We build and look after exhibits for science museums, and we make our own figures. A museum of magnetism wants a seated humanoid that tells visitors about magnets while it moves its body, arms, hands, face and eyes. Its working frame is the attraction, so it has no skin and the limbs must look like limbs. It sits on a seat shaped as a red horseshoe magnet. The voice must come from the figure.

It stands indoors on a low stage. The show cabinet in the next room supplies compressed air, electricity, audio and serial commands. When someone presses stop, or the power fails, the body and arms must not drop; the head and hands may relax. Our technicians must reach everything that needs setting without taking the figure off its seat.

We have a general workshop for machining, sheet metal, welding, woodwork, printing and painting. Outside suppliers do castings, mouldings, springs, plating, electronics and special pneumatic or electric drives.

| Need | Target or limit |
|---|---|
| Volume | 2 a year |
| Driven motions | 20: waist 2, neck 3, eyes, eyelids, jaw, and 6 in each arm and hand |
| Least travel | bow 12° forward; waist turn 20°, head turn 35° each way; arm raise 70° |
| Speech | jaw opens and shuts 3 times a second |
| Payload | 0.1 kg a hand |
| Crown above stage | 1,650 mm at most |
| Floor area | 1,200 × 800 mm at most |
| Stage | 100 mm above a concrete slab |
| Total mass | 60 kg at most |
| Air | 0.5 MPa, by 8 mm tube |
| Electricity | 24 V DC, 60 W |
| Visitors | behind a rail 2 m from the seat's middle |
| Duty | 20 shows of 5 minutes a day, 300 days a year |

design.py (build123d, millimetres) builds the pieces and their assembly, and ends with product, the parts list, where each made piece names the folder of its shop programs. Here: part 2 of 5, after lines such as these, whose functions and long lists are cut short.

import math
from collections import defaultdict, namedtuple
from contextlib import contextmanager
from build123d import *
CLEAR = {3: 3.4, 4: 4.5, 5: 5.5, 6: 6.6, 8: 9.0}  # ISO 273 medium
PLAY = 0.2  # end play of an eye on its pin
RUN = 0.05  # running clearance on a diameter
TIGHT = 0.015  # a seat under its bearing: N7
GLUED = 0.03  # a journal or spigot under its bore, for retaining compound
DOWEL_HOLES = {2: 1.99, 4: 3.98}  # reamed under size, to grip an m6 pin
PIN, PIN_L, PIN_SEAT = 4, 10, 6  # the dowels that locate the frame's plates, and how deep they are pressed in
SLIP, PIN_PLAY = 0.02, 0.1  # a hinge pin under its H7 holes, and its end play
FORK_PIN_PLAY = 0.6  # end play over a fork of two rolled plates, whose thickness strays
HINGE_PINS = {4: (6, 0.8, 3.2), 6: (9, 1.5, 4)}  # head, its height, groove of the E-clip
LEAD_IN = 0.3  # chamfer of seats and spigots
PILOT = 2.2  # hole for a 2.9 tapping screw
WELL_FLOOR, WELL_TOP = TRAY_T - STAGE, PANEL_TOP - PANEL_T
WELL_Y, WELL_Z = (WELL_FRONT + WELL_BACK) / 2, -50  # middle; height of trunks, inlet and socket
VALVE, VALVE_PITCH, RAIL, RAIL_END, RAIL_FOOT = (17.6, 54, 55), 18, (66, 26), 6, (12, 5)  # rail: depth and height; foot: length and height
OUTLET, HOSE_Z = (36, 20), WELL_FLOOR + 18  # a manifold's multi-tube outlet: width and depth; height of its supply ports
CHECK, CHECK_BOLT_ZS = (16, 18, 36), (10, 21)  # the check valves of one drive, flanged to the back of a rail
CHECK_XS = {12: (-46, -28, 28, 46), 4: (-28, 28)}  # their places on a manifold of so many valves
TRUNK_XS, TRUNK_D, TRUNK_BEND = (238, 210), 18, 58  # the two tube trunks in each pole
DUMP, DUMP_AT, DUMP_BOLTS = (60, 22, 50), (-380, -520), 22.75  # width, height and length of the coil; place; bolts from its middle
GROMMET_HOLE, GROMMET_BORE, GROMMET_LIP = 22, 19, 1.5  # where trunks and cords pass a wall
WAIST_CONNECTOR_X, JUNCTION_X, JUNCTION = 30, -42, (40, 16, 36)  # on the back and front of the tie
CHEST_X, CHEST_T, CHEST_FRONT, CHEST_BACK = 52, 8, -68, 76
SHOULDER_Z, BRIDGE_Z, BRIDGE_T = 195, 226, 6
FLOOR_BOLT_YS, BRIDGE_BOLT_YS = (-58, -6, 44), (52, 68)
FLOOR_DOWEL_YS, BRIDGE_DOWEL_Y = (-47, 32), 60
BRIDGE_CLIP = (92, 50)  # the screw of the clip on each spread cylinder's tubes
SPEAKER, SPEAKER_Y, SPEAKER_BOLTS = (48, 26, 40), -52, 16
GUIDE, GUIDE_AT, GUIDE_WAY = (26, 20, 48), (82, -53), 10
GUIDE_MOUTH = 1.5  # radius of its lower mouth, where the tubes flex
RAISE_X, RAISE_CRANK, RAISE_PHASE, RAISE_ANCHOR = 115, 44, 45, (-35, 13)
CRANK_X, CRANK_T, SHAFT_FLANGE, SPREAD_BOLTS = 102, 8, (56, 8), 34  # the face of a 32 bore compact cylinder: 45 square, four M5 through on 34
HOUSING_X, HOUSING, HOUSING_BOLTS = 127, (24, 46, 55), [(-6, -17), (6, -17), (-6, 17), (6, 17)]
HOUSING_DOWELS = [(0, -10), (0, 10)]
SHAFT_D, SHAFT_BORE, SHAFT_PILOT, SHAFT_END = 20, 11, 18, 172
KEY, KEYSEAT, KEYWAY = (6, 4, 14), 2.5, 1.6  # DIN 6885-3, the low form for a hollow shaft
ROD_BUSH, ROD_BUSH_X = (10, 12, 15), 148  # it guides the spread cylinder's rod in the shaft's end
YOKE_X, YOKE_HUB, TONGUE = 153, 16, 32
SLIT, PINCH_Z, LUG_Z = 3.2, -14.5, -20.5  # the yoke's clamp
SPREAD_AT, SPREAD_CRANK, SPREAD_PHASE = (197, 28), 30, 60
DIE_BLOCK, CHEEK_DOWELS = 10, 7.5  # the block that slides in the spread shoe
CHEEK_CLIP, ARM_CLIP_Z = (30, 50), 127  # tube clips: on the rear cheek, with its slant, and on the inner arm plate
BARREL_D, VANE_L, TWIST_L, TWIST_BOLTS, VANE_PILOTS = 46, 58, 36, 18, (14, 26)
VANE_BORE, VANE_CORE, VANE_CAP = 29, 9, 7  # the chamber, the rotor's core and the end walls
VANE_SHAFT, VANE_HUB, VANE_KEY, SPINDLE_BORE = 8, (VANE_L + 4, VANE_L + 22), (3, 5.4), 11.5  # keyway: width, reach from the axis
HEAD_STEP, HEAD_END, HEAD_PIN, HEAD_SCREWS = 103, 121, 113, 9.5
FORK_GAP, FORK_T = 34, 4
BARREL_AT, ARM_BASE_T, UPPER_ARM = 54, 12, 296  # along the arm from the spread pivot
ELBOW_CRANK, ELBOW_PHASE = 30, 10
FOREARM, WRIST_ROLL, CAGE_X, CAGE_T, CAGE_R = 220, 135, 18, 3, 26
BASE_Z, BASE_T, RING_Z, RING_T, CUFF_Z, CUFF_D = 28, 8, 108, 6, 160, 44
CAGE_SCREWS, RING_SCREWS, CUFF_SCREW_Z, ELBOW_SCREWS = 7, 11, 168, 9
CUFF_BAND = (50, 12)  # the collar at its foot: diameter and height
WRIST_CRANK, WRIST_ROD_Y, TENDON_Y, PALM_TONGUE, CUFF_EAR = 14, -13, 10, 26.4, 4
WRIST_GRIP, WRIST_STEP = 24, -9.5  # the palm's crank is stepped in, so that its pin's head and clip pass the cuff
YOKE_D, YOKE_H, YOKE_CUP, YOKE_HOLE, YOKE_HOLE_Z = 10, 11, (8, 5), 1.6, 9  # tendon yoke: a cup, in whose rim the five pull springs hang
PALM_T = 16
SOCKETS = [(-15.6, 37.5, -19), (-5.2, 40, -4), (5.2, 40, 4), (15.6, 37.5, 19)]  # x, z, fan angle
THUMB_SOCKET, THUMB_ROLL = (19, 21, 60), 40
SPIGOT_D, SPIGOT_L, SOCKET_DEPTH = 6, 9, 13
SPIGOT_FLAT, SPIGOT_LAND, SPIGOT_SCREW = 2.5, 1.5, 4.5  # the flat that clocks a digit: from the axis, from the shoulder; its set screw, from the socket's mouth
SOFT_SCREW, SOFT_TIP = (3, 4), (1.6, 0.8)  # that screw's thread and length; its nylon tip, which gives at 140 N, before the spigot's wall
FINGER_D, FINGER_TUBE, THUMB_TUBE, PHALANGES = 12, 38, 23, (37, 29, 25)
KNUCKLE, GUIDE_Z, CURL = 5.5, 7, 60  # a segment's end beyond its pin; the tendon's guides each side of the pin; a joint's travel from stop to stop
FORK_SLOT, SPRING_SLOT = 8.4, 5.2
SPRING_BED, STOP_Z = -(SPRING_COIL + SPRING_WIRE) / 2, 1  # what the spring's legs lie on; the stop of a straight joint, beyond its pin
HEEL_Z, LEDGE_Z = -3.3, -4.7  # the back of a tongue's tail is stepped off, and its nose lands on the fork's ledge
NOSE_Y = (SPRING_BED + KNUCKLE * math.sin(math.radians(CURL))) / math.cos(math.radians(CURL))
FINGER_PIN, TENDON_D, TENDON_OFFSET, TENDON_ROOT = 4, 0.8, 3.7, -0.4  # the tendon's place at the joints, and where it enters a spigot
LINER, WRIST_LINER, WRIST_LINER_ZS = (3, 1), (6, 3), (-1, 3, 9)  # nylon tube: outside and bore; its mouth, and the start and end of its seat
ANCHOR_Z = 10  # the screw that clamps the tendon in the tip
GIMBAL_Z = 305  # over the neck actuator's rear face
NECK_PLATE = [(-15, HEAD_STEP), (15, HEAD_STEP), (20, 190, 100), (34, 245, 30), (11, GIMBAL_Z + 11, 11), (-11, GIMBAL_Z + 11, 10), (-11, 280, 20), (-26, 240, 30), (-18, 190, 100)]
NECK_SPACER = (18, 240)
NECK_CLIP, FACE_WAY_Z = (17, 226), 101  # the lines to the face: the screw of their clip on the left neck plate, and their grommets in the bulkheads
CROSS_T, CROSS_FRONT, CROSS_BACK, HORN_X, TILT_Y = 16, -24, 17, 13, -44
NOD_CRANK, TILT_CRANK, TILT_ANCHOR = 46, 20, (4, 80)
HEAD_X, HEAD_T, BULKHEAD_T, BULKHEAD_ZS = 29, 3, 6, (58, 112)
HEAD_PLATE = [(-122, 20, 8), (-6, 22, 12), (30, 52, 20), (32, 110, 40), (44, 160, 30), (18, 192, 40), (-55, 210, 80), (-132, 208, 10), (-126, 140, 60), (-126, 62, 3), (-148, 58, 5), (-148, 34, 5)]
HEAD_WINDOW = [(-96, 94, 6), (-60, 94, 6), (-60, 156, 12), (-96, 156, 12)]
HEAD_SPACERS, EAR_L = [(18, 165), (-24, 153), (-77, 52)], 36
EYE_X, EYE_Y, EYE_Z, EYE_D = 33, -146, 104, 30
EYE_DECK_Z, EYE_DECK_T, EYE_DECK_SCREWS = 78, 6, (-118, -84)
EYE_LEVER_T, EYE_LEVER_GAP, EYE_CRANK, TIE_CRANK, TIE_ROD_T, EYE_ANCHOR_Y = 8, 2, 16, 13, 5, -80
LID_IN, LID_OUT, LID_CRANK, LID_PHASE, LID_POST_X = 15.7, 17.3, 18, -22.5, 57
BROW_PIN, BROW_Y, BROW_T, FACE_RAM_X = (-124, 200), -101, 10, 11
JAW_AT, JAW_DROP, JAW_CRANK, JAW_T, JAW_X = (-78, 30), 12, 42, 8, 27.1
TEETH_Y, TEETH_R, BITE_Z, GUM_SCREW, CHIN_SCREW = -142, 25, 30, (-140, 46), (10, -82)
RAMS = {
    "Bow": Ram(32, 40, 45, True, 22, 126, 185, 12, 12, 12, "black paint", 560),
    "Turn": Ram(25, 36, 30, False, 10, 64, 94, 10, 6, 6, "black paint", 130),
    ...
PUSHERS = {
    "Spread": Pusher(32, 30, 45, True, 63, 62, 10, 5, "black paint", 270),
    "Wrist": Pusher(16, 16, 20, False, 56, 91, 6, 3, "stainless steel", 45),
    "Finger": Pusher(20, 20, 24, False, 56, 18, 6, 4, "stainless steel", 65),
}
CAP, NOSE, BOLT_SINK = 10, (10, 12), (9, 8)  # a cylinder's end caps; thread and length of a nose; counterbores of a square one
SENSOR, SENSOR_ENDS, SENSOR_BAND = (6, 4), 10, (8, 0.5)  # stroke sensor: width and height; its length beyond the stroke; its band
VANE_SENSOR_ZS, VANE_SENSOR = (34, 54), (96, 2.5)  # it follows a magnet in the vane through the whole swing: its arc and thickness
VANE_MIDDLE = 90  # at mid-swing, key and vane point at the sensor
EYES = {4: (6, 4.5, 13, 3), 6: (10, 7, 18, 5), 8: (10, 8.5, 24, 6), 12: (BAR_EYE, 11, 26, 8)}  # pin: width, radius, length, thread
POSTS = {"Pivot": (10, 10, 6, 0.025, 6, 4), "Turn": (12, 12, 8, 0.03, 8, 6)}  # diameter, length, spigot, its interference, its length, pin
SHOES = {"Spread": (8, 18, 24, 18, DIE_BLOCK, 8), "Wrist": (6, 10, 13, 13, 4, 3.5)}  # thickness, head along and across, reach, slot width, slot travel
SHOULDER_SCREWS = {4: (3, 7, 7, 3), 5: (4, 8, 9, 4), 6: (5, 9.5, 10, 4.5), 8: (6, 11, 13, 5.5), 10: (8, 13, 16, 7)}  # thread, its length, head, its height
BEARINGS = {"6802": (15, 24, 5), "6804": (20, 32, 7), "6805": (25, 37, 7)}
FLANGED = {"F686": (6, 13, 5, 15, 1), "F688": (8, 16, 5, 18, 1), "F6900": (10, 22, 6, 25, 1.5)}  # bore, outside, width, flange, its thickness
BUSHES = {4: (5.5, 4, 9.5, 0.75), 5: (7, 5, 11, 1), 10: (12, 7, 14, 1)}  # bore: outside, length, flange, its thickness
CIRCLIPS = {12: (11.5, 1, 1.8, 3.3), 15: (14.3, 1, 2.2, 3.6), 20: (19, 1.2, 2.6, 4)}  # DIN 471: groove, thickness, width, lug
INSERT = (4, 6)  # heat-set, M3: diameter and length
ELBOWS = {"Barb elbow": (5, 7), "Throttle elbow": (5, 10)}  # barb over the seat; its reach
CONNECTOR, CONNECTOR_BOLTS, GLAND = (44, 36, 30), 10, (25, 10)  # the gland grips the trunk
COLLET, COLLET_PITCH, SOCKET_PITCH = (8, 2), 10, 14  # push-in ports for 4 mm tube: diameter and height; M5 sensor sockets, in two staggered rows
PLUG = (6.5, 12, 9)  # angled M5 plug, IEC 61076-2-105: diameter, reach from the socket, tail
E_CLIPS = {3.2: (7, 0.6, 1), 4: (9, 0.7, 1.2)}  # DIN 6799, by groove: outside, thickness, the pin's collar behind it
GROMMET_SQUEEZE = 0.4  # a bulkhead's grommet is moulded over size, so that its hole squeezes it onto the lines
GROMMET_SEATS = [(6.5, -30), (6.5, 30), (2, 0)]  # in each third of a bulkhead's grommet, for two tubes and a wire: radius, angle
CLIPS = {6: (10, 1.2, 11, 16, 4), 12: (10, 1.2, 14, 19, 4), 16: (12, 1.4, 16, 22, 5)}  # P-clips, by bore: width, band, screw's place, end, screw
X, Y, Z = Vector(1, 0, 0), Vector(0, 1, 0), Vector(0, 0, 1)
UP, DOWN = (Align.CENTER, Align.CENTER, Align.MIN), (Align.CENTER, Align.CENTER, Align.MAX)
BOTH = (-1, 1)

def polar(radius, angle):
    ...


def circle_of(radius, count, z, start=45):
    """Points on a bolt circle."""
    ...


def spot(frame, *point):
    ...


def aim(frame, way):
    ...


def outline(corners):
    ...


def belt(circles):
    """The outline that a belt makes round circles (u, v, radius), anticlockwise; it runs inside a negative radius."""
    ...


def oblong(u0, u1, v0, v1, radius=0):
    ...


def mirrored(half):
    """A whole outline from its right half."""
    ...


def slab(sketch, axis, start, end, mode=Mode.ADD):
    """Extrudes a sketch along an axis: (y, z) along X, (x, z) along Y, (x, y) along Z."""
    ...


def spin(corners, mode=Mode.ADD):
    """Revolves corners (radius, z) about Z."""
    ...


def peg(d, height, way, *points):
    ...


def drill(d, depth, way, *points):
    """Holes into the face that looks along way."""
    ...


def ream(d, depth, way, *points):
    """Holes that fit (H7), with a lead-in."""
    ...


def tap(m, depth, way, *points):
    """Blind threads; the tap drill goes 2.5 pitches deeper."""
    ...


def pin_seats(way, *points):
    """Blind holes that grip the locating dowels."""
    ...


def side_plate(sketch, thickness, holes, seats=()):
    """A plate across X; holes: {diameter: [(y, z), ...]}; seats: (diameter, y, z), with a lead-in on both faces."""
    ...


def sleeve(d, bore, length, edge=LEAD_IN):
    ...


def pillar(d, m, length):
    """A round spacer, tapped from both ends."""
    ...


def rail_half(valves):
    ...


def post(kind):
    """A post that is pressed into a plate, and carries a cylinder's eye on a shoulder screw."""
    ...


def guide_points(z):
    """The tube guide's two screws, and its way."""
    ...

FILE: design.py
def make_bridge():
    end, (gx, gy), (screws, ways) = HOUSING_X + HOUSING[0], GUIDE_AT, guide_points(BRIDGE_T)
    left, right, front = gx - GUIDE[0] / 2 - 2, gx + GUIDE[0] / 2 + 2, gy - GUIDE[1] / 2 - 4
    with BuildPart() as part:
        slab(outline(mirrored([(46, 48, 30), (46, -26, 5), (left, -26, 6), (left, front, 4), (right, front, 4), (right, -24, 8), (end, -24, 4), (end, 26, 8), (72, CHEST_BACK + 2, 10)])), Z, 0, BRIDGE_T)
        for s in BOTH:
            slab(outline([(s * 58, -12, 6), (s * 116, -12, 6), (s * 116, 20, 8), (s * 58, 43, 6)]), Z, 0, BRIDGE_T, Mode.SUBTRACT)
            drill(CLEAR[5], BRIDGE_T, Z, *[(s * (CHEST_X + CHEST_T / 2), y, BRIDGE_T) for y in BRIDGE_BOLT_YS])
            drill(CLEAR[5], BRIDGE_T, Z, *[(s * (HOUSING_X + HOUSING[0] / 2 + x), y, BRIDGE_T) for x, y in HOUSING_BOLTS])
            ream(PIN, BRIDGE_T, -Z, (s * (CHEST_X + CHEST_T / 2), BRIDGE_DOWEL_Y, 0), *[(s * (HOUSING_X + HOUSING[0] / 2 + x), y, 0) for x, y in HOUSING_DOWELS])
            drill(CLEAR[4], BRIDGE_T, Z, *[(s * gx + x, gy + y, z) for x, y, z in screws])
            drill(4, BRIDGE_T, Z, (s * BRIDGE_CLIP[0], BRIDGE_CLIP[1], BRIDGE_T))  # M4
            ream(BUSHES[GUIDE_WAY][0], BRIDGE_T, Z, *[(s * gx + x, gy + y, z) for x, y, z in ways])
    return part.part


def make_tube_guide():
    (w, d, h), (screws, ways) = GUIDE, guide_points(0)
    with BuildPart() as part:
        slab(oblong(-w / 2, w / 2, -d / 2, d / 2, 2), Z, -h, 0)
        tap(4, 10, Z, *screws)
        drill(GUIDE_WAY, h, Z, *ways)
        fillet(part.faces().sort_by(Axis.Z)[0].inner_wires()[0].edges(), GUIDE_MOUTH)
    return part.part


# ---------------------------------------------------------------- shoulder
def make_shoulder_housing():
    (l, w, h), top = HOUSING, BRIDGE_Z - SHOULDER_Z
    with BuildPart() as part:
        slab(outline([(-w / 2, top), (-w / 2, top - h, 6), (w / 2, top - h, 6), (w / 2, top)]), X, -l / 2, l / 2)
        for s in BOTH:
            ream(BEARINGS["6804"][1] - TIGHT, l, s * X, (s * l / 2, 0, 0))
        tap(5, 10, Z, *[(x, y, top) for x, y in HOUSING_BOLTS])
        pin_seats(Z, *[(x, y, top) for x, y in HOUSING_DOWELS])
        drill(4, h - top, -Z, (0, 0, top - h))  # M4, for the screw that locates the bearing spacer
    return part.part


def make_bearing_spacer():
    _, seat, width = BEARINGS["6804"]
    r, half = (seat - RUN) / 2, HOUSING[0] / 2 - width
    with BuildPart() as part:
        spin([(r - 2.5, -half), (r, -half), (r, half, -LEAD_IN), (r - 2.5, half)])
        drill(4.1, 4, X, (r, 0, 0))
    return part.part


def make_raise_crank():
    half = SPREAD_BOLTS / 2
    with BuildPart() as part:
        slab(belt([(0, 0, 29.5), (33, -16.5, -7), (RAISE_CRANK, 0, 7.5), (33, 16.5, -7)]), Z, 0, CRANK_T)
        ream(SHAFT_PILOT, CRANK_T, Z, (0, 0, CRANK_T))
        drill(CLEAR[5], CRANK_T, Z, *[(s * half, t * half, CRANK_T) for s in BOTH for t in BOTH])
        drill(6, CRANK_T, Z, (RAISE_CRANK, 0, CRANK_T))  # M6
    return part.part


def make_raise_shaft():
    start, (d, t), (groove, clip) = CRANK_X + CRANK_T, SHAFT_FLANGE, CIRCLIPS[SHAFT_D][:2]
    r, bore, seat, end, hub = (SHAFT_D - GLUED) / 2, SHAFT_BORE / 2, HOUSING_X - start, SHAFT_END - start, YOKE_X + YOKE_HUB - start
    pilot, bush, floor = (SHAFT_PILOT - RUN) / 2, ROD_BUSH[1] / 2, ROD_BUSH_X - start
    with BuildPart() as part:
        spin([(bore, -3), (pilot, -3, -0.5), (pilot, 0), (d / 2, 0, -0.5), (d / 2, t, -0.5), (r + 1.8, t), (r + 1.8, seat), (r, seat), (r, hub),
              (groove / 2, hub), (groove / 2, hub + clip + 0.1), (r, hub + clip + 0.1), (r, end, -0.5), (bush, end, -LEAD_IN), (bush, floor), (bore, floor)])
        drill(5, t, Z, *circle_of(SPREAD_BOLTS / math.sqrt(2), 4, t, 0))  # M5
        with BuildSketch(Plane.YZ.offset(SHAFT_D / 2)):  # keyseat
            with Locations((0, hub - YOKE_HUB / 2)):
                SlotOverall(KEY[2], KEY[0], rotation=90)
        extrude(amount=-KEYSEAT, mode=Mode.SUBTRACT)
    return part.part


def make_shaft_ring():
    with BuildPart() as part:
        Cylinder(SHAFT_D / 2 + 1.8, YOKE_X - HOUSING_X - HOUSING[0], align=UP)
        Hole((SHAFT_D + 0.1) / 2)
    return part.part


def make_shoulder_yoke():
    x, z = SPREAD_AT[0] - YOKE_X, SPREAD_AT[1]
    with BuildPart() as part:
        slab(belt([(2, LUG_Z + 2, 2), (YOKE_HUB - 2, LUG_Z + 2, 2), (YOKE_HUB + 5.5, 12, -5.5), (x, z, 10), (8, 18, 8)]), Y, -TONGUE / 2, TONGUE / 2)
        ream(SHAFT_D, YOKE_HUB, -X, (0, 0, 0))
        slab(oblong(0, SHAFT_D / 2 + KEYWAY, -KEY[0] / 2, KEY[0] / 2), X, 0, YOKE_HUB, Mode.SUBTRACT)
        slab(oblong(-SLIT / 2, SLIT / 2, LUG_Z, 0), X, 0, YOKE_HUB, Mode.SUBTRACT)
        drill(5, TONGUE, Y, (YOKE_HUB / 2, TONGUE / 2, PINCH_Z))  # M5 pinch screw
        drill(CLEAR[5], TONGUE / 2, Y, (YOKE_HUB / 2, TONGUE / 2, PINCH_Z))
        for s in BOTH:
            tap(6, 12.5, s * Y, (x, s * TONGUE / 2, z))
    return part.part


def shoe(kind):
    """A slotted shoe on a cylinder's rod; the wrist's pin rides in the slot, or the spread's die block."""
    t, along, across, reach, width, travel = SHOES[kind]
    step = reach - along / 2
    with BuildPart() as part:
        slab(outline(mirrored([(t / 2, 0), (t / 2, step, 2), (across / 2, step, 1.5), (across / 2, step + along, 3)])), X, -t / 2, t / 2)
        with BuildSketch(Plane.YZ):
            with Locations((0, reach)):
                RectangleRounded(width + travel, width + RUN, 1.6) if kind == "Spread" else SlotCenterToCenter(travel, width + RUN)
        extrude(amount=t, both=True, mode=Mode.SUBTRACT)
        m = PUSHERS[kind].thread
        tap(m, m + 3, -Z, (0, 0, 0))
    return part.part


def make_rod_eye(pin):
    """The eye on a pivoted cylinder's rod, which is screwed in up to its shoulder."""
    width, radius, length, m = EYES[pin]
    half, foot = (width - PLAY) / 2, m / 2 + 1
    with BuildPart() as part:
        slab(belt([(0, 0, radius), (-foot, 0.5 - length, 0.5), (foot, 0.5 - length, 0.5)]), X, -half, half)
        drill(pin + RUN, width, X, (width / 2, 0, 0))
        tap(m, m + 3.5, -Z, (0, 0, -length))
    return part.part


def make_spread_shoe():
    return shoe("Spread")


def make_wrist_shoe():
    return shoe("Wrist")


def make_die_block():
    half = (DIE_BLOCK - RUN) / 2
    with BuildPart() as part:
        slab(oblong(-half, half, -half, half), Z, (PLAY - FORK_GAP) / 2, (FORK_GAP - PLAY) / 2)
        Hole((6 + RUN) / 2)
    return part.part


def spread_pin():
    return polar(SPREAD_CRANK, 90 + SPREAD_PHASE)


def make_shoulder_cheek():
    (y, z), base = spread_pin(), BARREL_AT - ARM_BASE_T / 2
    with BuildPart() as part:
        side_plate(belt([(0, 0, 13), (12, BARREL_AT - 2, 2), (-12, BARREL_AT - 2, 2), (y, z, 7)]), FORK_T, {CLEAR[5]: [(0, base)], 5: [(0, CHEEK_CLIP[0])]},  # M5
                   [(FLANGED["F688"][1] - TIGHT, 0, 0), (6, y, z), *[(PIN, s * CHEEK_DOWELS, base) for s in BOTH]])
    return part.part


def flats(half, z0, z1):
    """Two flats, half each side of the axis, across X."""
    for s in BOTH:
        slab(oblong(s * half, s * BARREL_D, -BARREL_D, BARREL_D), Z, z0, z1, Mode.SUBTRACT)


def make_arm_base():
    with BuildPart() as part:
        Cylinder(BARREL_D / 2, ARM_BASE_T, align=DOWN)
        flats(FORK_GAP / 2, -ARM_BASE_T, 0)
        ream(VANE_PILOTS[0], ARM_BASE_T, Z, (0, 0, 0))
        drill(CLEAR[4], ARM_BASE_T, Z, *circle_of(TWIST_BOLTS, 4, 0))
        for s in BOTH:
            pin_seats(s * X, *[(s * FORK_GAP / 2, t * CHEEK_DOWELS, -ARM_BASE_T / 2) for t in BOTH])
        drill(5, FORK_GAP, X, (FORK_GAP / 2, 0, -ARM_BASE_T / 2))  # M5
    return part.part


# ---------------------------------------------------------------- twist unit, upper arm and elbow
def make_twist_housing():
    (_, seat, width), pilot, r = BEARINGS["6802"], VANE_PILOTS[1] / 2, BARREL_D / 2
    seat -= TIGHT
    with BuildPart() as part:
        spin([(pilot, 0, -0.3), (r, 0, -0.3), (r, TWIST_L, -0.5), (seat / 2, TWIST_L, -0.3), (seat / 2, TWIST_L - width), (seat / 2 - 1.2, TWIST_L - width),
              (seat / 2 - 1.2, 7 + width), (seat / 2, 7 + width), (seat / 2, 7), (pilot, 7)])
        tap(4, 12, -Z, *circle_of(TWIST_BOLTS, 4, 0))
    return part.part


def twist_spindle_profile():
    r, (groove, clip), face = (BEARINGS["6802"][0] - GLUED) / 2, CIRCLIPS[15][:2], VANE_L + TWIST_L
    (start, end), seat, bore = VANE_HUB, VANE_L + 7, VANE_SHAFT / 2
    return [(bore, start), (r, start, -0.5), (r, seat - clip - 0.1), (groove / 2, seat - clip - 0.1), (groove / 2, seat), (r, seat), (r, face), (r + 1.3, face), (r + 1.3, face + 1),
            (BARREL_D / 2, face + 1, -0.5), (BARREL_D / 2, HEAD_END, -0.5), (SPINDLE_BORE / 2, HEAD_END), (SPINDLE_BORE / 2, end), (bore, end)]


def make_twist_spindle():
    with BuildPart() as part:
        spin(twist_spindle_profile())
        slab(oblong(0, VANE_KEY[1], -VANE_KEY[0] / 2, VANE_KEY[0] / 2), Z, *VANE_HUB, Mode.SUBTRACT)  # DIN 6885 keyway
        flats(FORK_GAP / 2, HEAD_STEP, HEAD_END)
        slab(oblong(-EYES[6][0] / 2, EYES[6][0] / 2, -BARREL_D, BARREL_D), Z, HEAD_STEP, HEAD_END, Mode.SUBTRACT)  # clevis
        for s in BOTH:
            ream(6, FORK_GAP, s * X, (s * FORK_GAP / 2, 0, HEAD_PIN))
            tap(4, 8, s * X, *[(s * FORK_GAP / 2, t * HEAD_SCREWS, HEAD_PIN) for t in BOTH])
    return part.part


def spindle_holes():
    """A fork plate's two screws, and the hole for the cylinder's pin."""
    return {CLEAR[4]: [(s * HEAD_SCREWS, HEAD_PIN) for s in BOTH], CLEAR[6]: [(0, HEAD_PIN)]}


def make_arm_plate():
    elbow = UPPER_ARM - BARREL_AT
    with BuildPart() as part:
        side_plate(belt([(-13, HEAD_STEP + 2, 2), (13, HEAD_STEP + 2, 2), (0, elbow, 13)]), FORK_T, {**spindle_holes(), 4: [(0, ARM_CLIP_Z)]},  # M4
                   [(FLANGED["F688"][1] - TIGHT, 0, elbow)])
        slab(belt([(0, HEAD_END + 20, 5.5), (0, elbow - 32, 5)]), X, -FORK_T, FORK_T, Mode.SUBTRACT)
    return part.part


def elbow_pin():
    return polar(ELBOW_CRANK, -90 - ELBOW_PHASE)


def make_elbow_block():
    y, z = elbow_pin()
    with BuildPart() as part:
        side_plate(belt([(y, z, 7), (0, 0, 11), (8, BASE_Z - 2, 2), (-8, BASE_Z - 2, 2), (-1, 0, 11)]), TONGUE, {}, [(6, y, z)])
        slab(oblong(-EYES[6][0] / 2, EYES[6][0] / 2, -2 * ELBOW_CRANK, -9, 4.5), Y, -20, 20, Mode.SUBTRACT)  # clevis
        for s in BOTH:
            tap(6, 12.5, s * X, (s * TONGUE / 2, 0, 0))
        tap(5, 10, Z, *[(s * ELBOW_SCREWS, 0, BASE_Z) for s in BOTH])
    return part.part


# ---------------------------------------------------------------- forearm
def cage_plate(t, screws):
    Cylinder(CAGE_R, t, align=UP)
    flats(CAGE_X, 0, t)
    for s in BOTH:
        tap(3, 6.5, s * X, *[(s * CAGE_X, y, t / 2) for y in screws])


def make_forearm_base():
    with BuildPart() as part:
        cage_plate(BASE_T, (-CAGE_SCREWS, CAGE_SCREWS))
        drill(CLEAR[5], BASE_T, Z, *circle_of(ELBOW_SCREWS, 2, BASE_T))
    return part.part


def make_forearm_ring():
    with BuildPart() as part:
        cage_plate(RING_T, (-RING_SCREWS, RING_SCREWS))
        drill(NOSE[0] + 0.2, RING_T, Z, (0, WRIST_ROD_Y, RING_T), (0, TENDON_Y, RING_T))
    return part.part


def forearm_screws():
    return [(s * y, z) for s in BOTH for y, z in ((CAGE_SCREWS, BASE_Z + BASE_T / 2), (RING_SCREWS, RING_Z + RING_T / 2), (CAGE_SCREWS, CUFF_SCREW_Z))]


def make_forearm_plate():
    with BuildPart() as part:
        side_plate(outline(mirrored([(13, BASE_Z - 1, 3), (18, 70, 100), (17, RING_Z + 10, 100), (12, CUFF_SCREW_Z + 6, 4)])), CAGE_T, {CLEAR[3]: forearm_screws()})
    return part.part


def make_cuff():
    wrist, slot = FOREARM - CUFF_Z, CAGE_X - CUFF_EAR
    top = wrist - 17
    with BuildPart() as part:
        Cylinder(CUFF_D / 2, wrist + 9, align=UP)
        peg(*CUFF_BAND, Z, (0, 0, 0))
        flats(CAGE_X, 0, wrist + 9)
        slab(outline(mirrored([(CUFF_D, -1), (CUFF_D, top), (9, top, 6.5), (9, wrist + 9, 8.99)])), X, -CUFF_D, CUFF_D, Mode.INTERSECT)
        slab(oblong(-slot, slot, -CUFF_D, CUFF_D), Z, top, wrist + 9, Mode.SUBTRACT)
        drill(9.5, top, -Z, (0, WRIST_ROD_Y, 0))  # wrist rod
        drill(19, top, -Z, (0, TENDON_Y - 3.5, 0))  # pull springs and tendons
        for s in BOTH:
            ream(BUSHES[5][0], CUFF_EAR, s * X, (s * CAGE_X, 0, wrist))
            tap(3, 6.5, s * X, *[(s * CAGE_X, t * CAGE_SCREWS, CUFF_SCREW_Z - CUFF_Z) for t in BOTH])
    return part.part


def yoke_holes():
    """The middle of each hole in the yoke's rim, and its angle, from the little finger to the thumb."""
    return [(Vector(*polar((YOKE_D + YOKE_CUP[0]) / 4, angle), YOKE_HOLE_Z), angle) for angle in (198, 126, 270, 54, 342)]


def make_tendon_yoke():
    r, cup, floor = YOKE_D / 2, YOKE_CUP[0] / 2, YOKE_H - YOKE_CUP[1]
    with BuildPart() as part:
        spin([(2, 0), (r, 0, -0.3), (r, YOKE_H, -0.3), (cup, YOKE_H), (cup, floor), (2, floor)])  # M4
        for _, angle in yoke_holes():
            drill(YOKE_HOLE, 2, Vector(*polar(1, angle)), (*polar(r, angle), YOKE_HOLE_Z))
    return part.part


# ---------------------------------------------------------------- hand
def socket_place(x, z, angle):
    return Pos(x, 0, z) * Rot(0, angle, 0)


def palm_side():
    return belt([(0, 0, PALM_T / 2), (6, 46, 2), (-6, 46, 2), (-PALM_T / 2 - 5.5, 10.5, -5.5), (-WRIST_CRANK, 0, 5)])


def make_left_palm():
    edge = lambda socket, u: tuple((socket_place(*socket) * Pos(u, 0, 0)).position)[::2]
    w, (inner, outer), (_, start, end) = PALM_TONGUE / 2, SOCKETS[2:], WRIST_LINER_ZS
    half = [(w, -12), (w, 11, 4.5), edge(THUMB_SOCKET, 5.5), (*edge(THUMB_SOCKET, -6), 2.2), edge(outer, 5.5), edge(outer, -5), edge(inner, 4.8), edge(inner, -4.8)]
    with BuildPart() as part:
        slab(palm_side(), X, -CUFF_D, CUFF_D)
        slab(outline(mirrored(half)), Y, -CUFF_D, CUFF_D, Mode.INTERSECT)
        slab(oblong(-3.2, 3.2, -20, start, 2.1), Y, -CUFF_D, CUFF_D, Mode.SUBTRACT)  # for the tendons
        slab(oblong(-3.2, 3.2, -20, 16), Y, -CUFF_D, -4.5, Mode.SUBTRACT)  # for the shoe
        slab(outline(mirrored([(6, end, 3), (9.5, 12.5, 4), (15, 28, 3), (7, 30.5, 8)])), Y, -CUFF_D, 4, Mode.SUBTRACT)  # tendon pocket
        drill(WRIST_LINER[0] + 0.1, end + 1, -Z, (0, 0, 0))
        drill(4, PALM_TONGUE, X, (w, 0, 0))  # M4
        for s in BOTH:
            slab(oblong(s * WRIST_GRIP / 2, s * CUFF_D, -20, 16), Y, -CUFF_D, WRIST_STEP, Mode.SUBTRACT)
            ream(4, WRIST_GRIP, s * X, (s * WRIST_GRIP / 2, -WRIST_CRANK, 0))
        for x, z, angle in SOCKETS + [THUMB_SOCKET]:
            ream(SPIGOT_D, SOCKET_DEPTH, aim(Rot(0, angle, 0), Z), (x, 0, z))
            drill(SOFT_SCREW[0], PALM_T / 2, -Y, spot(socket_place(x, z, angle), 0, -PALM_T / 2, -SPIGOT_SCREW))  # M3 set screw
    return part.part


def make_right_palm():
    return mirror(make_left_palm(), Plane.YZ)


def finger_fork(z):
    """The fork of a finger joint at z. Its floor is the bed of the spring's leg; its tooth stops the next segment straight, and its ledges bent."""
    half, tooth = FORK_SLOT / 2, SPRING_SLOT / 2 - PLAY
    slab(oblong(-half, half, z - GUIDE_Z, z + 12, 1.3), Y, SPRING_BED, FINGER_D, Mode.SUBTRACT)
    slab(outline(mirrored([(tooth, z + STOP_Z, 0.8), (tooth, z + LEDGE_Z, 0.8), (half, z + LEDGE_Z, 0.8), (half, z + 12)])), Y, -FINGER_D, SPRING_BED, Mode.SUBTRACT)
    drill(FINGER_PIN, 2 * FINGER_D, X, (FINGER_D, 0, z))  # H7


def finger_tongue():
    for s in BOTH:
        slab(oblong(s * (FORK_SLOT - 2 * PLAY) / 2, s * FINGER_D, -FINGER_D, 6.5, 1.6), Y, -FINGER_D, FINGER_D, Mode.SUBTRACT)
    slab(oblong(-SPRING_SLOT / 2, SPRING_SLOT / 2, -FINGER_D, STOP_Z, 0.9), Y, -FINGER_D, SPRING_BED, Mode.SUBTRACT)
    slab(oblong(-SPRING_SLOT / 2, SPRING_SLOT / 2, -FINGER_D, GUIDE_Z, 1.3), Y, SPRING_BED, FINGER_D, Mode.SUBTRACT)
    slab(oblong(-FINGER_D, FINGER_D, -FINGER_D, HEEL_Z), Y, -FINGER_D, NOSE_Y, Mode.SUBTRACT)
    drill(FINGER_PIN + RUN, 2 * FINGER_D, X, (FINGER_D, 0, 0))


def liner_way(length, tube=False):
    """Where the tendon's liner starts and ends in a segment."""
    return Vector(0, TENDON_ROOT, -SPIGOT_L) if tube else Vector(0, TENDON_OFFSET, GUIDE_Z), Vector(0, TENDON_OFFSET, length - GUIDE_Z)


def liner_seat(start, end):
    way = (end - start).normalized()
    drill(LINER[0] + 0.1, (end - start).length + 2, way, end + way)


def tube_profile(length):
    r, spigot = FINGER_D / 2, (SPIGOT_D - GLUED) / 2
    return [(0, -SPIGOT_L), (spigot, -SPIGOT_L, -0.4), (spigot, 0), (4.6, 0), (r, length - 14), (r, length + KNUCKLE, r - 1), (0, length + KNUCKLE)]


def palm_tube(length, rolls):
    """rolls: the angles at which it may stand in a palm; the spigot has a flat for each."""
    with BuildPart() as part:
        spin(tube_profile(length))
        for roll in rolls:
            slab(Rot(0, 0, -roll) * oblong(-SPIGOT_D, SPIGOT_D, -SPIGOT_D, -SPIGOT_FLAT), Z, -SPIGOT_L, -SPIGOT_LAND, Mode.SUBTRACT)
        finger_fork(length)
        liner_seat(*liner_way(length, tube=True))
    return part.part


def make_palm_tube():
    return palm_tube(FINGER_TUBE, [0])


def make_thumb_tube():
    return palm_tube(THUMB_TUBE, [s * THUMB_ROLL for s in BOTH])


def phalanx_profile(length):
    r = FINGER_D / 2
    return [(0, -KNUCKLE), (r, -KNUCKLE, 2), (r, length + KNUCKLE, r - 1), (0, length + KNUCKLE)]


def phalanx(length):
    with BuildPart() as part:
        spin(phalanx_profile(length))
        finger_tongue()
        finger_fork(length)
        liner_seat(*liner_way(length))
    return part.part


def make_first_phalanx():
    return phalanx(PHALANGES[0])


def make_middle_phalanx():
    return phalanx(PHALANGES[1])


def tip_profile():
    r = FINGER_D / 2
    return [(0, -KNUCKLE), (r, -KNUCKLE, 2), (r, 12), (4, PHALANGES[2], 3.6), (0, PHALANGES[2])]


def make_finger_tip():
    floor = TENDON_OFFSET - TENDON_D / 2
    with BuildPart() as part:
        spin(tip_profile())
        finger_tongue()
        slab(oblong(-3.1, 3.1, GUIDE_Z - 2, ANCHOR_Z + 3.1, 3), Y, floor, FINGER_D, Mode.SUBTRACT)  # for the tendon's clamp screw
        tap(3, 6, Y, (0, floor, ANCHOR_Z))
    return part.part

# ---------------------------------------------------------------- neck and head
def make_neck_plate():
    with BuildPart() as part:
        side_plate(outline(NECK_PLATE), FORK_T, {**spindle_holes(), 18: [(-4, 245)], 5: [NECK_CLIP]}, [(FLANGED["F686"][1] - TIGHT, 0, GIMBAL_Z)])  # M5
        drill(CLEAR[4], FORK_T, X, (FORK_T / 2, *NECK_SPACER))
    return part.part


def make_neck_spacer():
    return pillar(10, 4, FORK_GAP)


def make_neck_cross():
    w, tilt_face = TONGUE / 2, TILT_Y + EYES[4][0] / 2
    with BuildPart() as part:
        slab(outline([(w, CROSS_BACK, 6), (-w, CROSS_BACK, 6), (-w, -17, 3.2), (-22, -17, 2), (-22, -NOD_CRANK - 6, 2), (-HORN_X, -NOD_CRANK - 6, 2), (-HORN_X, CROSS_FRONT, 3.2),
                      (HORN_X, CROSS_FRONT, 3.2), (HORN_X, tilt_face, 1), (26, tilt_face, 1), (26, -17, 4), (w, -17, 3.2)]), Z, -CROSS_T / 2, CROSS_T / 2)
        for s in BOTH:
            tap(5, 10.7, s * X, (s * w, 0, 0))
        tap(5, 10.7, Y, (0, CROSS_BACK, 0))
        tap(5, 10.7, -Y, (0, CROSS_FRONT, 0))
        tap(3, 8, -Y, (TILT_CRANK, tilt_face, 0))
        ream(POSTS["Pivot"][2], 22 - HORN_X, X, (-HORN_X, -NOD_CRANK, 0))
    return part.part


def make_pivot_post():
    return post("Pivot")


def make_bulkhead():
    top = BULKHEAD_ZS[1] + 8
    with BuildPart() as part:
        slab(outline(mirrored([(10, -10, 9.99), (10, 2, 10), (8, 15, 10), (HEAD_X, 48, 4), (HEAD_X, top, 2)])), Y, -BULKHEAD_T / 2, BULKHEAD_T / 2)
        face = BULKHEAD_T / 2
        drill(26, BULKHEAD_T, Y, (0, face, 52))
        drill(GROMMET_HOLE, BULKHEAD_T, Y, (0, face, FACE_WAY_Z))
        ream(POSTS["Pivot"][2], BULKHEAD_T, -Y, (TILT_ANCHOR[0], -face, TILT_ANCHOR[1]))
        for s in BOTH:
            ream(FLANGED["F686"][1] - TIGHT, BULKHEAD_T, s * Y, (0, s * face, 0))
            tap(3, 7, s * X, *[(s * HEAD_X, 0, z) for z in BULKHEAD_ZS])
    return part.part


def bulkhead_ys():
    return CROSS_FRONT - 1 - BULKHEAD_T / 2, CROSS_BACK + 1 + BULKHEAD_T / 2


def head_screws():
    """Where M3 screws go through a head plate."""
    return ([(y, z) for y in bulkhead_ys() for z in BULKHEAD_ZS] + [(y, EYE_DECK_Z + EYE_DECK_T / 2) for y in EYE_DECK_SCREWS]
            + [(BROW_Y + s * 5, BROW_PIN[1]) for s in BOTH] + HEAD_SPACERS)


def make_head_plate():
    with BuildPart() as part:
        side_plate(outline(HEAD_PLATE), HEAD_T, {CLEAR[3]: head_screws() + [GUM_SCREW]}, [(BUSHES[4][0], *JAW_AT)])
        slab(outline(HEAD_WINDOW), X, -HEAD_T, HEAD_T, Mode.SUBTRACT)
    return part.part


def make_head_spacer():
    return pillar(8, 3, 2 * HEAD_X)


def make_ear_post():
    return sleeve(8, CLEAR[3], EAR_L)


def make_eye_deck():
    with BuildPart() as part:
        slab(outline(mirrored([(EYE_X + 10, EYE_Y - 14, 8), (LID_POST_X + 5, EYE_Y - 6, 4), (LID_POST_X + 5, EYE_Y + 7, 4), (EYE_X + 6, -127, 4), (HEAD_X, -127), (HEAD_X, EYE_ANCHOR_Y + 7, 3)])), Z, 0, EYE_DECK_T)
        slab(oblong(-11, 17, -130, -86, 6), Z, 0, EYE_DECK_T, Mode.SUBTRACT)
        for s in BOTH:
            ream(BUSHES[5][0], EYE_DECK_T, -Z, (s * EYE_X, EYE_Y, 0))
            drill(CLEAR[3], EYE_DECK_T, Z, (s * LID_POST_X, EYE_Y, EYE_DECK_T))
            tap(3, 6.5, s * X, *[(s * HEAD_X, y, EYE_DECK_T / 2) for y in EYE_DECK_SCREWS])
        ream(POSTS["Pivot"][2], EYE_DECK_T, -Z, (EYE_CRANK - EYE_X, EYE_ANCHOR_Y, 0))
    return part.part


def make_eyeball():
    r = EYE_D / 2
    with BuildPart() as part:
        Sphere(r)
        split(bisect_by=Plane.XY.offset(1 - r))
        drill(12, 1.6, -Y, (0, -r, 0))  # iris
        drill(5, 3, -Y, (0, -r, 0))  # pupil
        drill(4.2, 11, -Z, (0, 0, 1 - r))
    return part.part


def make_eye_stem():
    seat, collar, foot = 1 - EYE_D / 2, EYE_DECK_Z + EYE_DECK_T + 1.1 - EYE_Z, EYE_DECK_Z - EYE_LEVER_GAP - EYE_LEVER_T - EYE_Z
    r = (5 - RUN) / 2
    with BuildPart() as part:
        spin([(0, foot), (r, foot, -0.3), (r, collar), (4.5, collar), (4.5, seat), (2, seat), (2, seat + 10, -0.3), (0, seat + 10)])
    return part.part


def make_eye_lever():
    with BuildPart() as part:
        slab(belt([(0, 0, 7), (0, -TIE_CRANK, 4), (EYE_CRANK, 0, 4)]), Z, -EYE_LEVER_T / 2, EYE_LEVER_T / 2)
        drill(5, EYE_LEVER_T, Z, (0, 0, EYE_LEVER_T / 2))
        drill(3, EYE_LEVER_T, Z, (0, -TIE_CRANK, EYE_LEVER_T / 2), (EYE_CRANK, 0, EYE_LEVER_T / 2))  # M3
        drill(3, 7, -X, (-7, 0, 0))  # M3 set screw
    return part.part


def make_tie_rod():
    with BuildPart() as part:
        slab(belt([(-EYE_X, 0, 4.5), (EYE_X, 0, 4.5), (EYE_X - 9, 3.5, -4), (9 - EYE_X, 3.5, -4)]), Z, 0, TIE_ROD_T)
        drill(4 + RUN, TIE_ROD_T, Z, *[(s * EYE_X, 0, TIE_ROD_T) for s in BOTH])
    return part.part


def make_lid_post():
    h = EYE_Z - EYE_DECK_Z - EYE_DECK_T
    with BuildPart() as part:
        spin([(0, 0), (3.5, 0, -0.3), (3.5, h + 4, -1), (0, h + 4)])
        tap(3, 7.5, -Z, (0, 0, 0))
        drill(DOWEL_HOLES[2], 7, X, (3.5, 0, h))
    return part.part


def make_eyelids():
    end, (y, z), face = LID_POST_X - 4, polar(LID_CRANK, LID_PHASE), EYES[4][0] / 2 - FACE_RAM_X
    with BuildPart() as part:
        with Locations((-EYE_X, 0, 0), (EYE_X, 0, 0)):
            Sphere(LID_OUT)
        slab(outline([(0, -3), (40, 20), (40, 40), (-40, 40), (-40, 12)]), X, -end, end, Mode.INTERSECT)
        peg(7, 2 * end, X, (-end, 0, 0))
        slab(belt([(0, 0, 3.4), (y, z, 4.5)]), X, face, face + 8)  # lever
        with Locations((-EYE_X, 0, 0), (EYE_X, 0, 0)):
            Sphere(LID_IN, mode=Mode.SUBTRACT)
        drill(INSERT[0], 8, -X, (face, y, z))  # for a heat-set insert
        for s in BOTH:
            drill(2.4, 3.6, s * X, (s * end, 0, 0))
    return part.part


def make_brow():
    tongue, y = FACE_RAM_X - EYES[4][0] / 2, BROW_PIN[0]
    with BuildPart() as part:
        slab(outline(mirrored([(tongue, y - 6, 2), (tongue, BROW_Y - 9, 4), (HEAD_X, BROW_Y - 9), (HEAD_X, BROW_Y + 9)])), Z, -BROW_T / 2, BROW_T / 2)
        drill(3, 2 * tongue, X, (tongue, y, 0))  # M3
        for s in BOTH:
            tap(3, 7, s * X, *[(s * HEAD_X, BROW_Y + t * 5, 0) for t in BOTH])
    return part.part


def make_jaw():
    arm, (x, y) = FACE_RAM_X - EYES[4][0] / 2, CHIN_SCREW
    with BuildPart() as part:
        slab(outline(mirrored([(20, y - 8, 16), (20, y + 18, 4), (arm, y + 24, 4), (arm, -6, 4), (JAW_X, -6), (JAW_X, 6)])), Z, -JAW_T / 2, JAW_T / 2)
        drill(CLEAR[3], JAW_T, Z, *[(s * x, y, JAW_T / 2) for s in BOTH])
        tap(3, 8, X, (arm, -JAW_CRANK, 0))
        for s in BOTH:
            tap(3, 8, s * X, (s * JAW_X, 0, 0))
    return part.part


def denture(gum, teeth):
    """A gum between two heights, with ten teeth between two others."""
    with BuildSketch() as arch_sketch:
        with Locations((0, TEETH_Y)):
            Circle(TEETH_R)
            Circle(TEETH_R - 11, mode=Mode.SUBTRACT)
            Rectangle(3 * TEETH_R, TEETH_R + 3, align=(Align.CENTER, Align.MIN), mode=Mode.SUBTRACT)
    slab(arch_sketch.sketch, Z, *gum)
    with BuildSketch() as row:
        with Locations((0, TEETH_Y)):
            with PolarLocations(TEETH_R - 3.5, 10, start_angle=189, angular_range=180):
                RectangleRounded(5, 5.2, 1.5)
    slab(row.sketch, Z, *teeth)


def make_upper_teeth():
    y, z = GUM_SCREW
    with BuildPart() as part:
        denture((BITE_Z + 8, z + 6), (BITE_Z + 0.5, BITE_Z + 8))
        slab(oblong(y - 6, y + 6, z - 6, z + 5.5, 2), X, -HEAD_X, HEAD_X)  # palate
        for s in BOTH:
            drill(PILOT, 9, s * X, (s * HEAD_X, y, z))
    return part.part


def jaw_place():
    return Pos(0, *JAW_AT) * Rot(JAW_DROP, 0, 0)


def make_lower_teeth():
    x, y = CHIN_SCREW
    with BuildPart() as part:
        denture((0, BITE_Z - 5), (BITE_Z - 5, BITE_Z))
        split(bisect_by=Plane(jaw_place()).offset(JAW_T / 2))
        with Locations(*[jaw_place() * Pos(s * x, y, JAW_T / 2) for s in BOTH]):
            Cylinder(PILOT / 2, 6.5, align=UP, mode=Mode.SUBTRACT)
    return part.part


# ---------------------------------------------------------------- bought parts, by their outsides
def socket_head(size, top, depth):
    with BuildSketch() as hexagon:
        RegularPolygon(size / 2, 6, major_radius=False)
    slab(hexagon.sketch, Z, top - depth, top, Mode.SUBTRACT)


def make_cap_screw(m, length):  # ISO 4762
    head = {3: 5.5, 4: 7, 5: 8.5, 6: 10, 8: 13}[m] / 2
    with BuildPart() as part:
        spin([(0, -length), (m / 2, -length, -0.12 * m), (m / 2, 0), (head, 0), (head, m, -0.1 * m), (0, m)])
        socket_head({3: 2.5, 4: 3, 5: 4, 6: 5, 8: 6}[m], m, 0.55 * m)
    return part.part


def make_button_screw(m, length):  # ISO 7380
    head, high = {3: 5.7, 4: 7.6, 5: 9.5, 6: 10.5}[m] / 2, 0.55 * m
    with BuildPart() as part:
        spin([(0, -length), (m / 2, -length, -0.12 * m), (m / 2, 0), (head, 0), (head, 0.15 * high), (0.9 * head, 0.4 * high), (0.45 * head, high), (0, high)])
        socket_head({3: 2, 4: 2.5, 5: 3, 6: 4}[m], high, 0.35 * m)
    return part.part


def make_tapping_screw(length):
    with BuildPart() as part:
        spin([(0, -length), (0.3, -length), (1.45, 2.3 - length), (1.45, 0), (2.75, 0), (2.75, 2.4, -1), (0, 2.4)])
    return part.part


def make_set_screw(m, length):  # ISO 4026
    with BuildPart() as part:
        spin([(0, -length), (m / 2, -length, -0.12 * m), (m / 2, 0), (0, 0)])
        socket_head(m / 2, 0, m / 2)
    return part.part


def make_soft_screw():
    with BuildPart() as part:
        add(make_set_screw(*SOFT_SCREW))
        peg(*SOFT_TIP, -Z, (0, 0, -SOFT_SCREW[1]))
    return part.part


def make_nut(m, across, height):
    with BuildPart() as part:
        with BuildSketch():
            RegularPolygon(across / 2, 6, major_radius=False)
            Circle(m / 2, mode=Mode.SUBTRACT)
        extrude(amount=height)
    return part.part


def make_lock_nut():  # ISO 7040, M6
    with BuildPart() as part:
        add(make_nut(6, 10, 5.2))
        spin([(3, 5.2), (4.7, 5.2), (4.7, 7, -0.7), (3, 7)])
    return part.part


def make_dowel(d, length):  # ISO 8734
    with BuildPart() as part:
        spin([(0, 0), (d / 2, 0, -0.1 * d), (d / 2, length, -0.1 * d), (0, length)])
    return part.part


def pin_play(grip):
    return FORK_PIN_PLAY if grip == FORK_GAP + 2 * FORK_T else PIN_PLAY


def make_hinge_pin(d, grip):
    head, high, groove = HINGE_PINS[d]
    (_, t, collar), r, start = E_CLIPS[groove], (d - SLIP) / 2, -grip - pin_play(grip)
    end = start - t - RUN
    with BuildPart() as part:
        spin([(0, end - collar), (r, end - collar, -LEAD_IN), (r, end), (groove / 2, end), (groove / 2, start), (r, start), (r, 0), (head / 2, 0), (head / 2, high, -0.2), (0, high)])
    return part.part


def make_e_clip(groove):  # DIN 6799
    outside, t, _ = E_CLIPS[groove]
    with BuildPart() as part:
        with BuildSketch():
            Circle(outside / 2)
            Circle(groove / 2, mode=Mode.SUBTRACT)
            Rectangle(outside, 0.84 * groove, align=(Align.MIN, Align.CENTER), mode=Mode.SUBTRACT)
        extrude(amount=t)
    return part.part


def make_shoulder_screw(d, length):
    (m, thread, head, high), r = SHOULDER_SCREWS[d], (d - GLUED) / 2  # the shoulder is ground to f9
    with BuildPart() as part:
        spin([(0, -thread), (m / 2, -thread, -0.1 * m), (m / 2, 0), (r, 0), (r, length), (head / 2, length), (head / 2, length + high, -0.04 * head), (0, length + high)])
        socket_head(d / 2, length + high, high / 2)
    return part.part


def race(bore, outside):
    """The radius at which a bearing's rings part."""
    return bore / 2 + 0.16 * (outside - bore)


def make_inner_ring(bore, outside, width, *flange):
    with BuildPart() as part:
        spin([(bore / 2, 0, -LEAD_IN), (race(bore, outside), 0), (race(bore, outside), width), (bore / 2, width, -LEAD_IN)])
    return part.part


def make_outer_ring(bore, outside, width, flange=0, lip=0):
    inner, land, r = race(bore, outside) + 0.1, outside / 2 - 0.16 * (outside - bore), outside / 2
    rim = [(r, width - lip), (flange / 2, width - lip), (flange / 2, width)] if flange else [(r, width, -LEAD_IN)]
    with BuildPart() as part:
        spin([(inner, 0.3), (land, 0.3), (land, 0), (r, 0, -LEAD_IN), *rim, (land, width), (land, width - 0.3), (inner, width - 0.3)])
    return part.part


def make_bush(bore):
    outside, length, flange, t = BUSHES[bore]
    r = bore / 2 + 0.02
    with BuildPart() as part:
        spin([(r, t - length), (outside / 2, t - length, -0.3), (outside / 2, 0), (flange / 2, 0), (flange / 2, t), (r, t)])
    return part.part


def grommet(wall, bore, squeeze=0):
    hole, lip = (GROMMET_HOLE + squeeze) / 2, GROMMET_LIP
    spin([(bore / 2, lip), (hole + lip, lip, 1), (hole + lip, 0), (hole, 0), (hole, -wall), (hole + lip, -wall), (hole + lip, -wall - lip, 1), (bore / 2, -wall - lip)])


def make_grommet(wall):
    with BuildPart() as part:
        grommet(wall, GROMMET_BORE)
    return part.part


def make_face_grommet():
    with BuildPart() as part:
        grommet(BULKHEAD_T, 0, GROMMET_SQUEEZE)
        for d, (radius, angle) in zip((TUBE_D, TUBE_D, WIRE_D), GROMMET_SEATS):
            drill(d, BULKHEAD_T + 2 * GROMMET_LIP, Z, *circle_of(radius, 3, GROMMET_LIP, angle - 90))
    return part.part


def make_clip(bore):
    width, band, screw, end, m = CLIPS[bore]
    r = bore / 2 + band
    with BuildPart() as part:
        slab(oblong(0, end, 0, 2 * band), Y, -width / 2, width / 2)
        peg(2 * r, width, Y, (0, -width / 2, r))
        drill(bore, width, Y, (0, width / 2, r))
        drill(m + 0.4, 2 * band, Z, (screw, 0, 2 * band))
    return part.part


def make_circlip(shaft):
    groove, t, width, lug = CIRCLIPS[shaft]
    with BuildPart() as part:
        with BuildSketch():
            with Locations((0, 0.2 * width)):
                Circle(groove / 2 + 0.8 * width)
            Rectangle(10, groove, align=(Align.CENTER, Align.MAX))
            Circle(groove / 2 + lug, mode=Mode.INTERSECT)
            Circle(groove / 2, mode=Mode.SUBTRACT)
            Rectangle(3.3, groove, align=(Align.CENTER, Align.MAX), mode=Mode.SUBTRACT)
        extrude(amount=t)
    return part.part


def make_insert():
    with BuildPart() as part:
        Cylinder(INSERT[0] / 2, INSERT[1], align=DOWN)
        Hole(1.5)
    return part.part


def make_key():  # DIN 6885-3, form A
    width, height, length = KEY
    with BuildPart() as part:
        with BuildSketch():
            SlotOverall(length, width)
        extrude(amount=height)
    return part.part


def port_zs(start, length):
    return start + CAP / 2, start + length - CAP / 2


def barrel(unit, start):
    """A cylinder's barrel from start along z, with its bore and two M5 ports toward +y."""
    r, end = unit.size / 2, start + unit.length
    if unit.square:
        slab(oblong(-r, r, -r, r, 5), Z, start, end)
        for s in BOTH:  # sensor grooves
            slab(oblong(s * (r - 1.5), s * (r + 1), -2, 2), Z, start, end, Mode.SUBTRACT)
        slab(oblong(-2, 2, -r - 1, 1.5 - r), Z, start, end, Mode.SUBTRACT)
    else:
        spin([(0, start), (r, start, -0.5), (r, start + CAP), (r - 0.7, start + CAP), (r - 0.7, end - CAP), (r, end - CAP), (r, end, -0.5), (0, end)])
    drill(unit.bore, unit.length - 2 * CAP, Z, (0, 0, end - CAP))
    drill(5, 4, Y, *[(0, r, z) for z in port_zs(start, unit.length)])


def piston(unit, start, shoulder, thread):
    """A piston and rod, drawn in."""
    low, high, r = start + CAP, start + unit.length - CAP - unit.stroke, unit.rod / 2
    spin([(0, low), (unit.bore / 2 - RUN, low), (unit.bore / 2 - RUN, high), (r, high), (r, shoulder), (thread / 2, shoulder), (thread / 2, shoulder + thread + 1.5, -0.4), (0, shoulder + thread + 1.5)])


def make_ram_case(kind):
    ram = RAMS[kind]
    width, radius = EYES[ram.rear_pin][:2]
    with BuildPart() as part:
        barrel(ram, ram.back)
        slab(outline([(-radius, ram.back), (-radius, -radius, radius - 0.01), (radius, -radius, radius - 0.01), (radius, ram.back)]), X, (PLAY - width) / 2, (width - PLAY) / 2)
        drill(ram.rear_pin + RUN, width, X, (width / 2, 0, 0))
        drill(ram.rod + 2 * RUN, CAP, Z, (0, 0, ram.back + ram.length))
    return part.part


def make_ram_rod(kind):
    ram = RAMS[kind]
    with BuildPart() as part:
        piston(ram, ram.back, ram.closed - EYES[ram.pin][2], EYES[ram.pin][3])
    return part.part


def make_pusher_case(kind):
    unit = PUSHERS[kind]
    with BuildPart() as part:
        barrel(unit, -unit.length)
        if unit.square:
            for d, depth in ((CLEAR[5], unit.length), BOLT_SINK):
                drill(d, depth, -Z, *circle_of(SPREAD_BOLTS / math.sqrt(2), 4, -unit.length))
        else:
            peg(*NOSE, Z, (0, 0, 0))
        drill(unit.rod + 2 * RUN, CAP + NOSE[1], Z, (0, 0, NOSE[1]))
    return part.part


def make_pusher_rod(kind):
    unit = PUSHERS[kind]
    with BuildPart() as part:
        piston(unit, -unit.length, unit.closed, unit.thread)
    return part.part


def make_stroke_sensor(kind):
    """From the middle of its cylinder: wedged in the groove of a square one, or strapped to a round one."""
    unit = {**RAMS, **PUSHERS}[kind]
    (w, h), (band, t), r, half = SENSOR, SENSOR_BAND, unit.size / 2, (unit.stroke + SENSOR_ENDS) / 2
    with BuildPart() as part:
        slab(oblong(-w / 2, w / 2, r, r + h, 0.8), Z, -half, half)
        if unit.square:
            slab(oblong(-2, 2, r - 1.5, r), Z, -half, half)
        else:
            Cylinder(r - 0.7 + t, band)
            slab(oblong(-2, 2, 0, r), Z, -band / 2, band / 2)
            drill(2 * (r - 0.7), band, Z, (0, 0, band / 2))
    return part.part


def make_vane_sensor():
    (w, h), (arc, t), r, (start, end) = SENSOR, VANE_SENSOR, BARREL_D / 2, VANE_SENSOR_ZS
    with BuildPart() as part:
        revolve(Rot(0, 0, VANE_MIDDLE - arc / 2) * (Plane.XZ * oblong(r, r + t, start, end)), Axis.Z, arc)
        slab(oblong(-w / 2, w / 2, r + t / 2, r + h, 0.8), Z, start, end)  # where the lead leaves
    return part.part


def make_vane_case():
    r, (rear, front) = BARREL_D / 2, [(d - RUN) / 2 for d in VANE_PILOTS]
    with BuildPart() as part:
        spin([(0, -2), (rear, -2, -0.3), (rear, 0), (r, 0, -0.5), (r, VANE_L, -0.3), (front, VANE_L), (front, VANE_L + 2, -0.3), (4 + RUN, VANE_L + 2),
              (4 + RUN, VANE_L - VANE_CAP), (VANE_BORE / 2, VANE_L - VANE_CAP), (VANE_BORE / 2, VANE_CAP), (0, VANE_CAP)])
        drill(CLEAR[4], VANE_L, Z, *circle_of(TWIST_BOLTS, 4, VANE_L))
        drill(5, 4, Y, *[(0, r, z) for z in port_zs(0, VANE_L / 2)])
    return part.part


def make_vane_rotor():
    core, tip, start, end = VANE_CORE / 2, VANE_BORE / 2 - 0.2, VANE_CAP + RUN, VANE_L - VANE_CAP - RUN
    with BuildPart() as part:
        spin([(0, start), (core, start), (core, end), (3.99, end), (3.99, VANE_L + 20, -0.5), (0, VANE_L + 20)])
        slab(oblong(-tip, tip, -1.5, 1.5), Z, start, end)  # vanes
        slab(oblong(0, 5.2, -1.49, 1.49), Z, VANE_L + 6, VANE_L + 19)  # key
    return part.part


def make_barb_elbow():
    high, reach = ELBOWS["Barb elbow"]
    with BuildPart() as part:
        spin([(0, -3), (2.5, -3, -0.4), (2.5, 0), (3.4, 0), (3.4, high + 3, -0.6), (0, high + 3)])
        peg(4.2, reach, X, (0, 0, high))
    return part.part


def make_throttle_elbow():
    high, reach = ELBOWS["Throttle elbow"]
    with BuildPart() as part:
        spin([(0, -3), (2.5, -3, -0.4), (2.5, 0), (4, 0), (4, 10, -0.6), (3, 10), (3, 11.5), (1.5, 11.5), (1.5, 13), (3, 13), (3, 16, -0.4), (0, 16)])  # body, lock nut and knob
        peg(4.2, reach, X, (0, 0, high))
    return part.part


def collets(index):
    """The two tube ports of a connector's drive."""
    row, side = divmod(index, 2)
    return [((2 * side + k - 1.5) * COLLET_PITCH, CONNECTOR[1] / 2 + (row - 1) * COLLET_PITCH, CONNECTOR[2] / 2 + COLLET[1]) for k in (0, 1)]


def sensor_socket(index, s=1):
    """The socket of that drive's sensor, on the connector's back; s = -1 counts from the other side."""
    row, side = divmod(index, 2)
    k = s * (3 * side + row - 2.5)
    return k * SOCKET_PITCH / 2, CONNECTOR[1], SOCKET_PITCH * (math.floor(k) % 2 - 0.5)


def make_tube_connector():
    w, d, h = CONNECTOR
    mouths = [point for index in range(6) for point in collets(index)]
    with BuildPart() as part:
        slab(oblong(-w / 2, w / 2, 0, d, 2), Z, -h / 2, h / 2)
        peg(*COLLET, -Z, *mouths)
        drill(4.2, 12, Z, *mouths)
        drill(5, 4.5, Y, *map(sensor_socket, range(6)))
        peg(*GLAND, -Z, (0, d / 2, -h / 2))
        drill(TRUNK_D, GLAND[1], -Z, (0, d / 2, -h / 2 - GLAND[1]))
        drill(3, 8, -Y, *[(0, 0, s * CONNECTOR_BOLTS) for s in BOTH])
    return part.part


def make_sensor_plug():
    d, reach, tail = PLUG
    with BuildPart() as part:
        spin([(0, -3.5), (2.5, -3.5, -0.3), (2.5, 0), (d / 2, 0), (d / 2, 6, -0.4), (2.8, 6), (2.8, reach + 3, 1.5), (0, reach + 3)])
        peg(4.4, tail, X, (0, 0, reach))
    return part.part


def junction_ports():
    """Five leads leave at the top, and two cables come in below."""
    _, d, h = JUNCTION
    return [(7.5 * k, d / 2, h / 2) for k in range(-2, 3)], [(s * 10, d / 2, -h / 2) for s in BOTH]


def make_junction_box():
    w, d, h = JUNCTION
    with BuildPart() as part:
        slab(oblong(-w / 2, w / 2, -h / 2, h / 2, 3), Y, 0, d)
        for way, size, points in zip((Z, -Z), (5, 8), junction_ports()):
            drill(size, 4, way, *points)
        drill(3, 8, -Y, *[(0, 0, s * CONNECTOR_BOLTS) for s in BOTH])
    return part.part


def make_loudspeaker():
    w, d, h = SPEAKER
    with BuildPart() as part:
        slab(oblong(-w / 2, w / 2, 0, h, 3), Y, -d / 2, d / 2)
        for k in range(-3, 4):
            slab(oblong(-16, 16, h / 2 + 4 * k - 1, h / 2 + 4 * k + 1), Y, -d / 2, 1.5 - d / 2, Mode.SUBTRACT)
        drill(3, 7, -Z, *[(s * SPEAKER_BOLTS, 0, 0) for s in BOTH])
    return part.part


def check_bolts(valves, y):
    return [(x, y, z) for x in CHECK_XS[valves] for z in CHECK_BOLT_ZS]


def make_check_block():
    w, d, h = CHECK
    with BuildPart() as part:
        slab(oblong(-w / 2, w / 2, 0, d, 1), Z, RAIL_FOOT[1], h)
        peg(5, 3, Z, *[(s * w / 4, d / 2, h) for s in BOTH])  # bleed buttons
        drill(CLEAR[3], d, Y, *[(0, d, z) for z in CHECK_BOLT_ZS])
    return part.part


def make_valve_manifold(valves):
    (w, d, h), (depth, top), (foot, t), half = VALVE, RAIL, RAIL_FOOT, rail_half(valves)
    xs, back, way = [(k - (valves - 1) / 2) * VALVE_PITCH for k in range(valves)], depth / 2, WELL_Z - WELL_FLOOR
    with BuildPart() as part:
        slab(oblong(-half - foot, half + foot, -back, back, 3), Z, 0, t)
        slab(oblong(-half, half, -back, back), Z, t, top)
        for x in xs:
            slab(oblong(x - w / 2, x + w / 2, back - 1 - d, back - 1), Z, top, top + h)
        peg(8, 14, Z, *[(x, 5 - back, top) for x in xs])  # exhaust throttles
        peg(13, 24, Z, *[(s * 20, -back - 7, 6) for s in BOTH])  # silencers
        slab(oblong(-28, 28, -back - 15, -back, 2), Z, 0, 6)
        slab(oblong(-10, 10, -back - 12, -back), Z, 6, top)  # plug
        slab(oblong(-OUTLET[0] / 2, OUTLET[0] / 2, 0, way + OUTLET[0] / 2, 3), Y, back, back + OUTLET[1])
        drill(TRUNK_D, 10, Y, (0, back + OUTLET[1], way))
        drill(3, 9, Y, *check_bolts(valves, back))
        for s in BOTH:
            peg(14, 14, s * X, (s * half, 0, HOSE_Z - WELL_FLOOR))  # swivel elbows of the supply
            drill(CLEAR[4], t, Z, (s * (half + foot / 2), -s * depth / 3, t))
    return part.part


def make_dump_valve():
    w, h, coil = DUMP
    with BuildPart() as part:
        slab(oblong(-w / 2, w / 2, -w / 2, w / 2, 2), Z, 0, h)
        slab(oblong(w / 2, w / 2 + coil, -15, 15, 3), Z, 0, h)
        peg(14, 10, -X, (-w / 2, 0, h / 2))  # inlet
        peg(14, 10, Y, (-15, w / 2, h / 2))  # outlet
        peg(16, 30, Z, (15, 0, h))  # silencer
        drill(CLEAR[4], h, Z, *[(0, s * DUMP_BOLTS, h) for s in BOTH])
    return part.part


def make_wall_fitting(inside, outside):
    """A socket or union with an M16 body and a collar."""
    with BuildPart() as part:
        spin([(0, -inside), (8, -inside, -0.6), (8, 0), (9.5, 0), (9.5, 3), (7.5, 3), (7.5, outside, -0.6), (0, outside)])
    return part.part
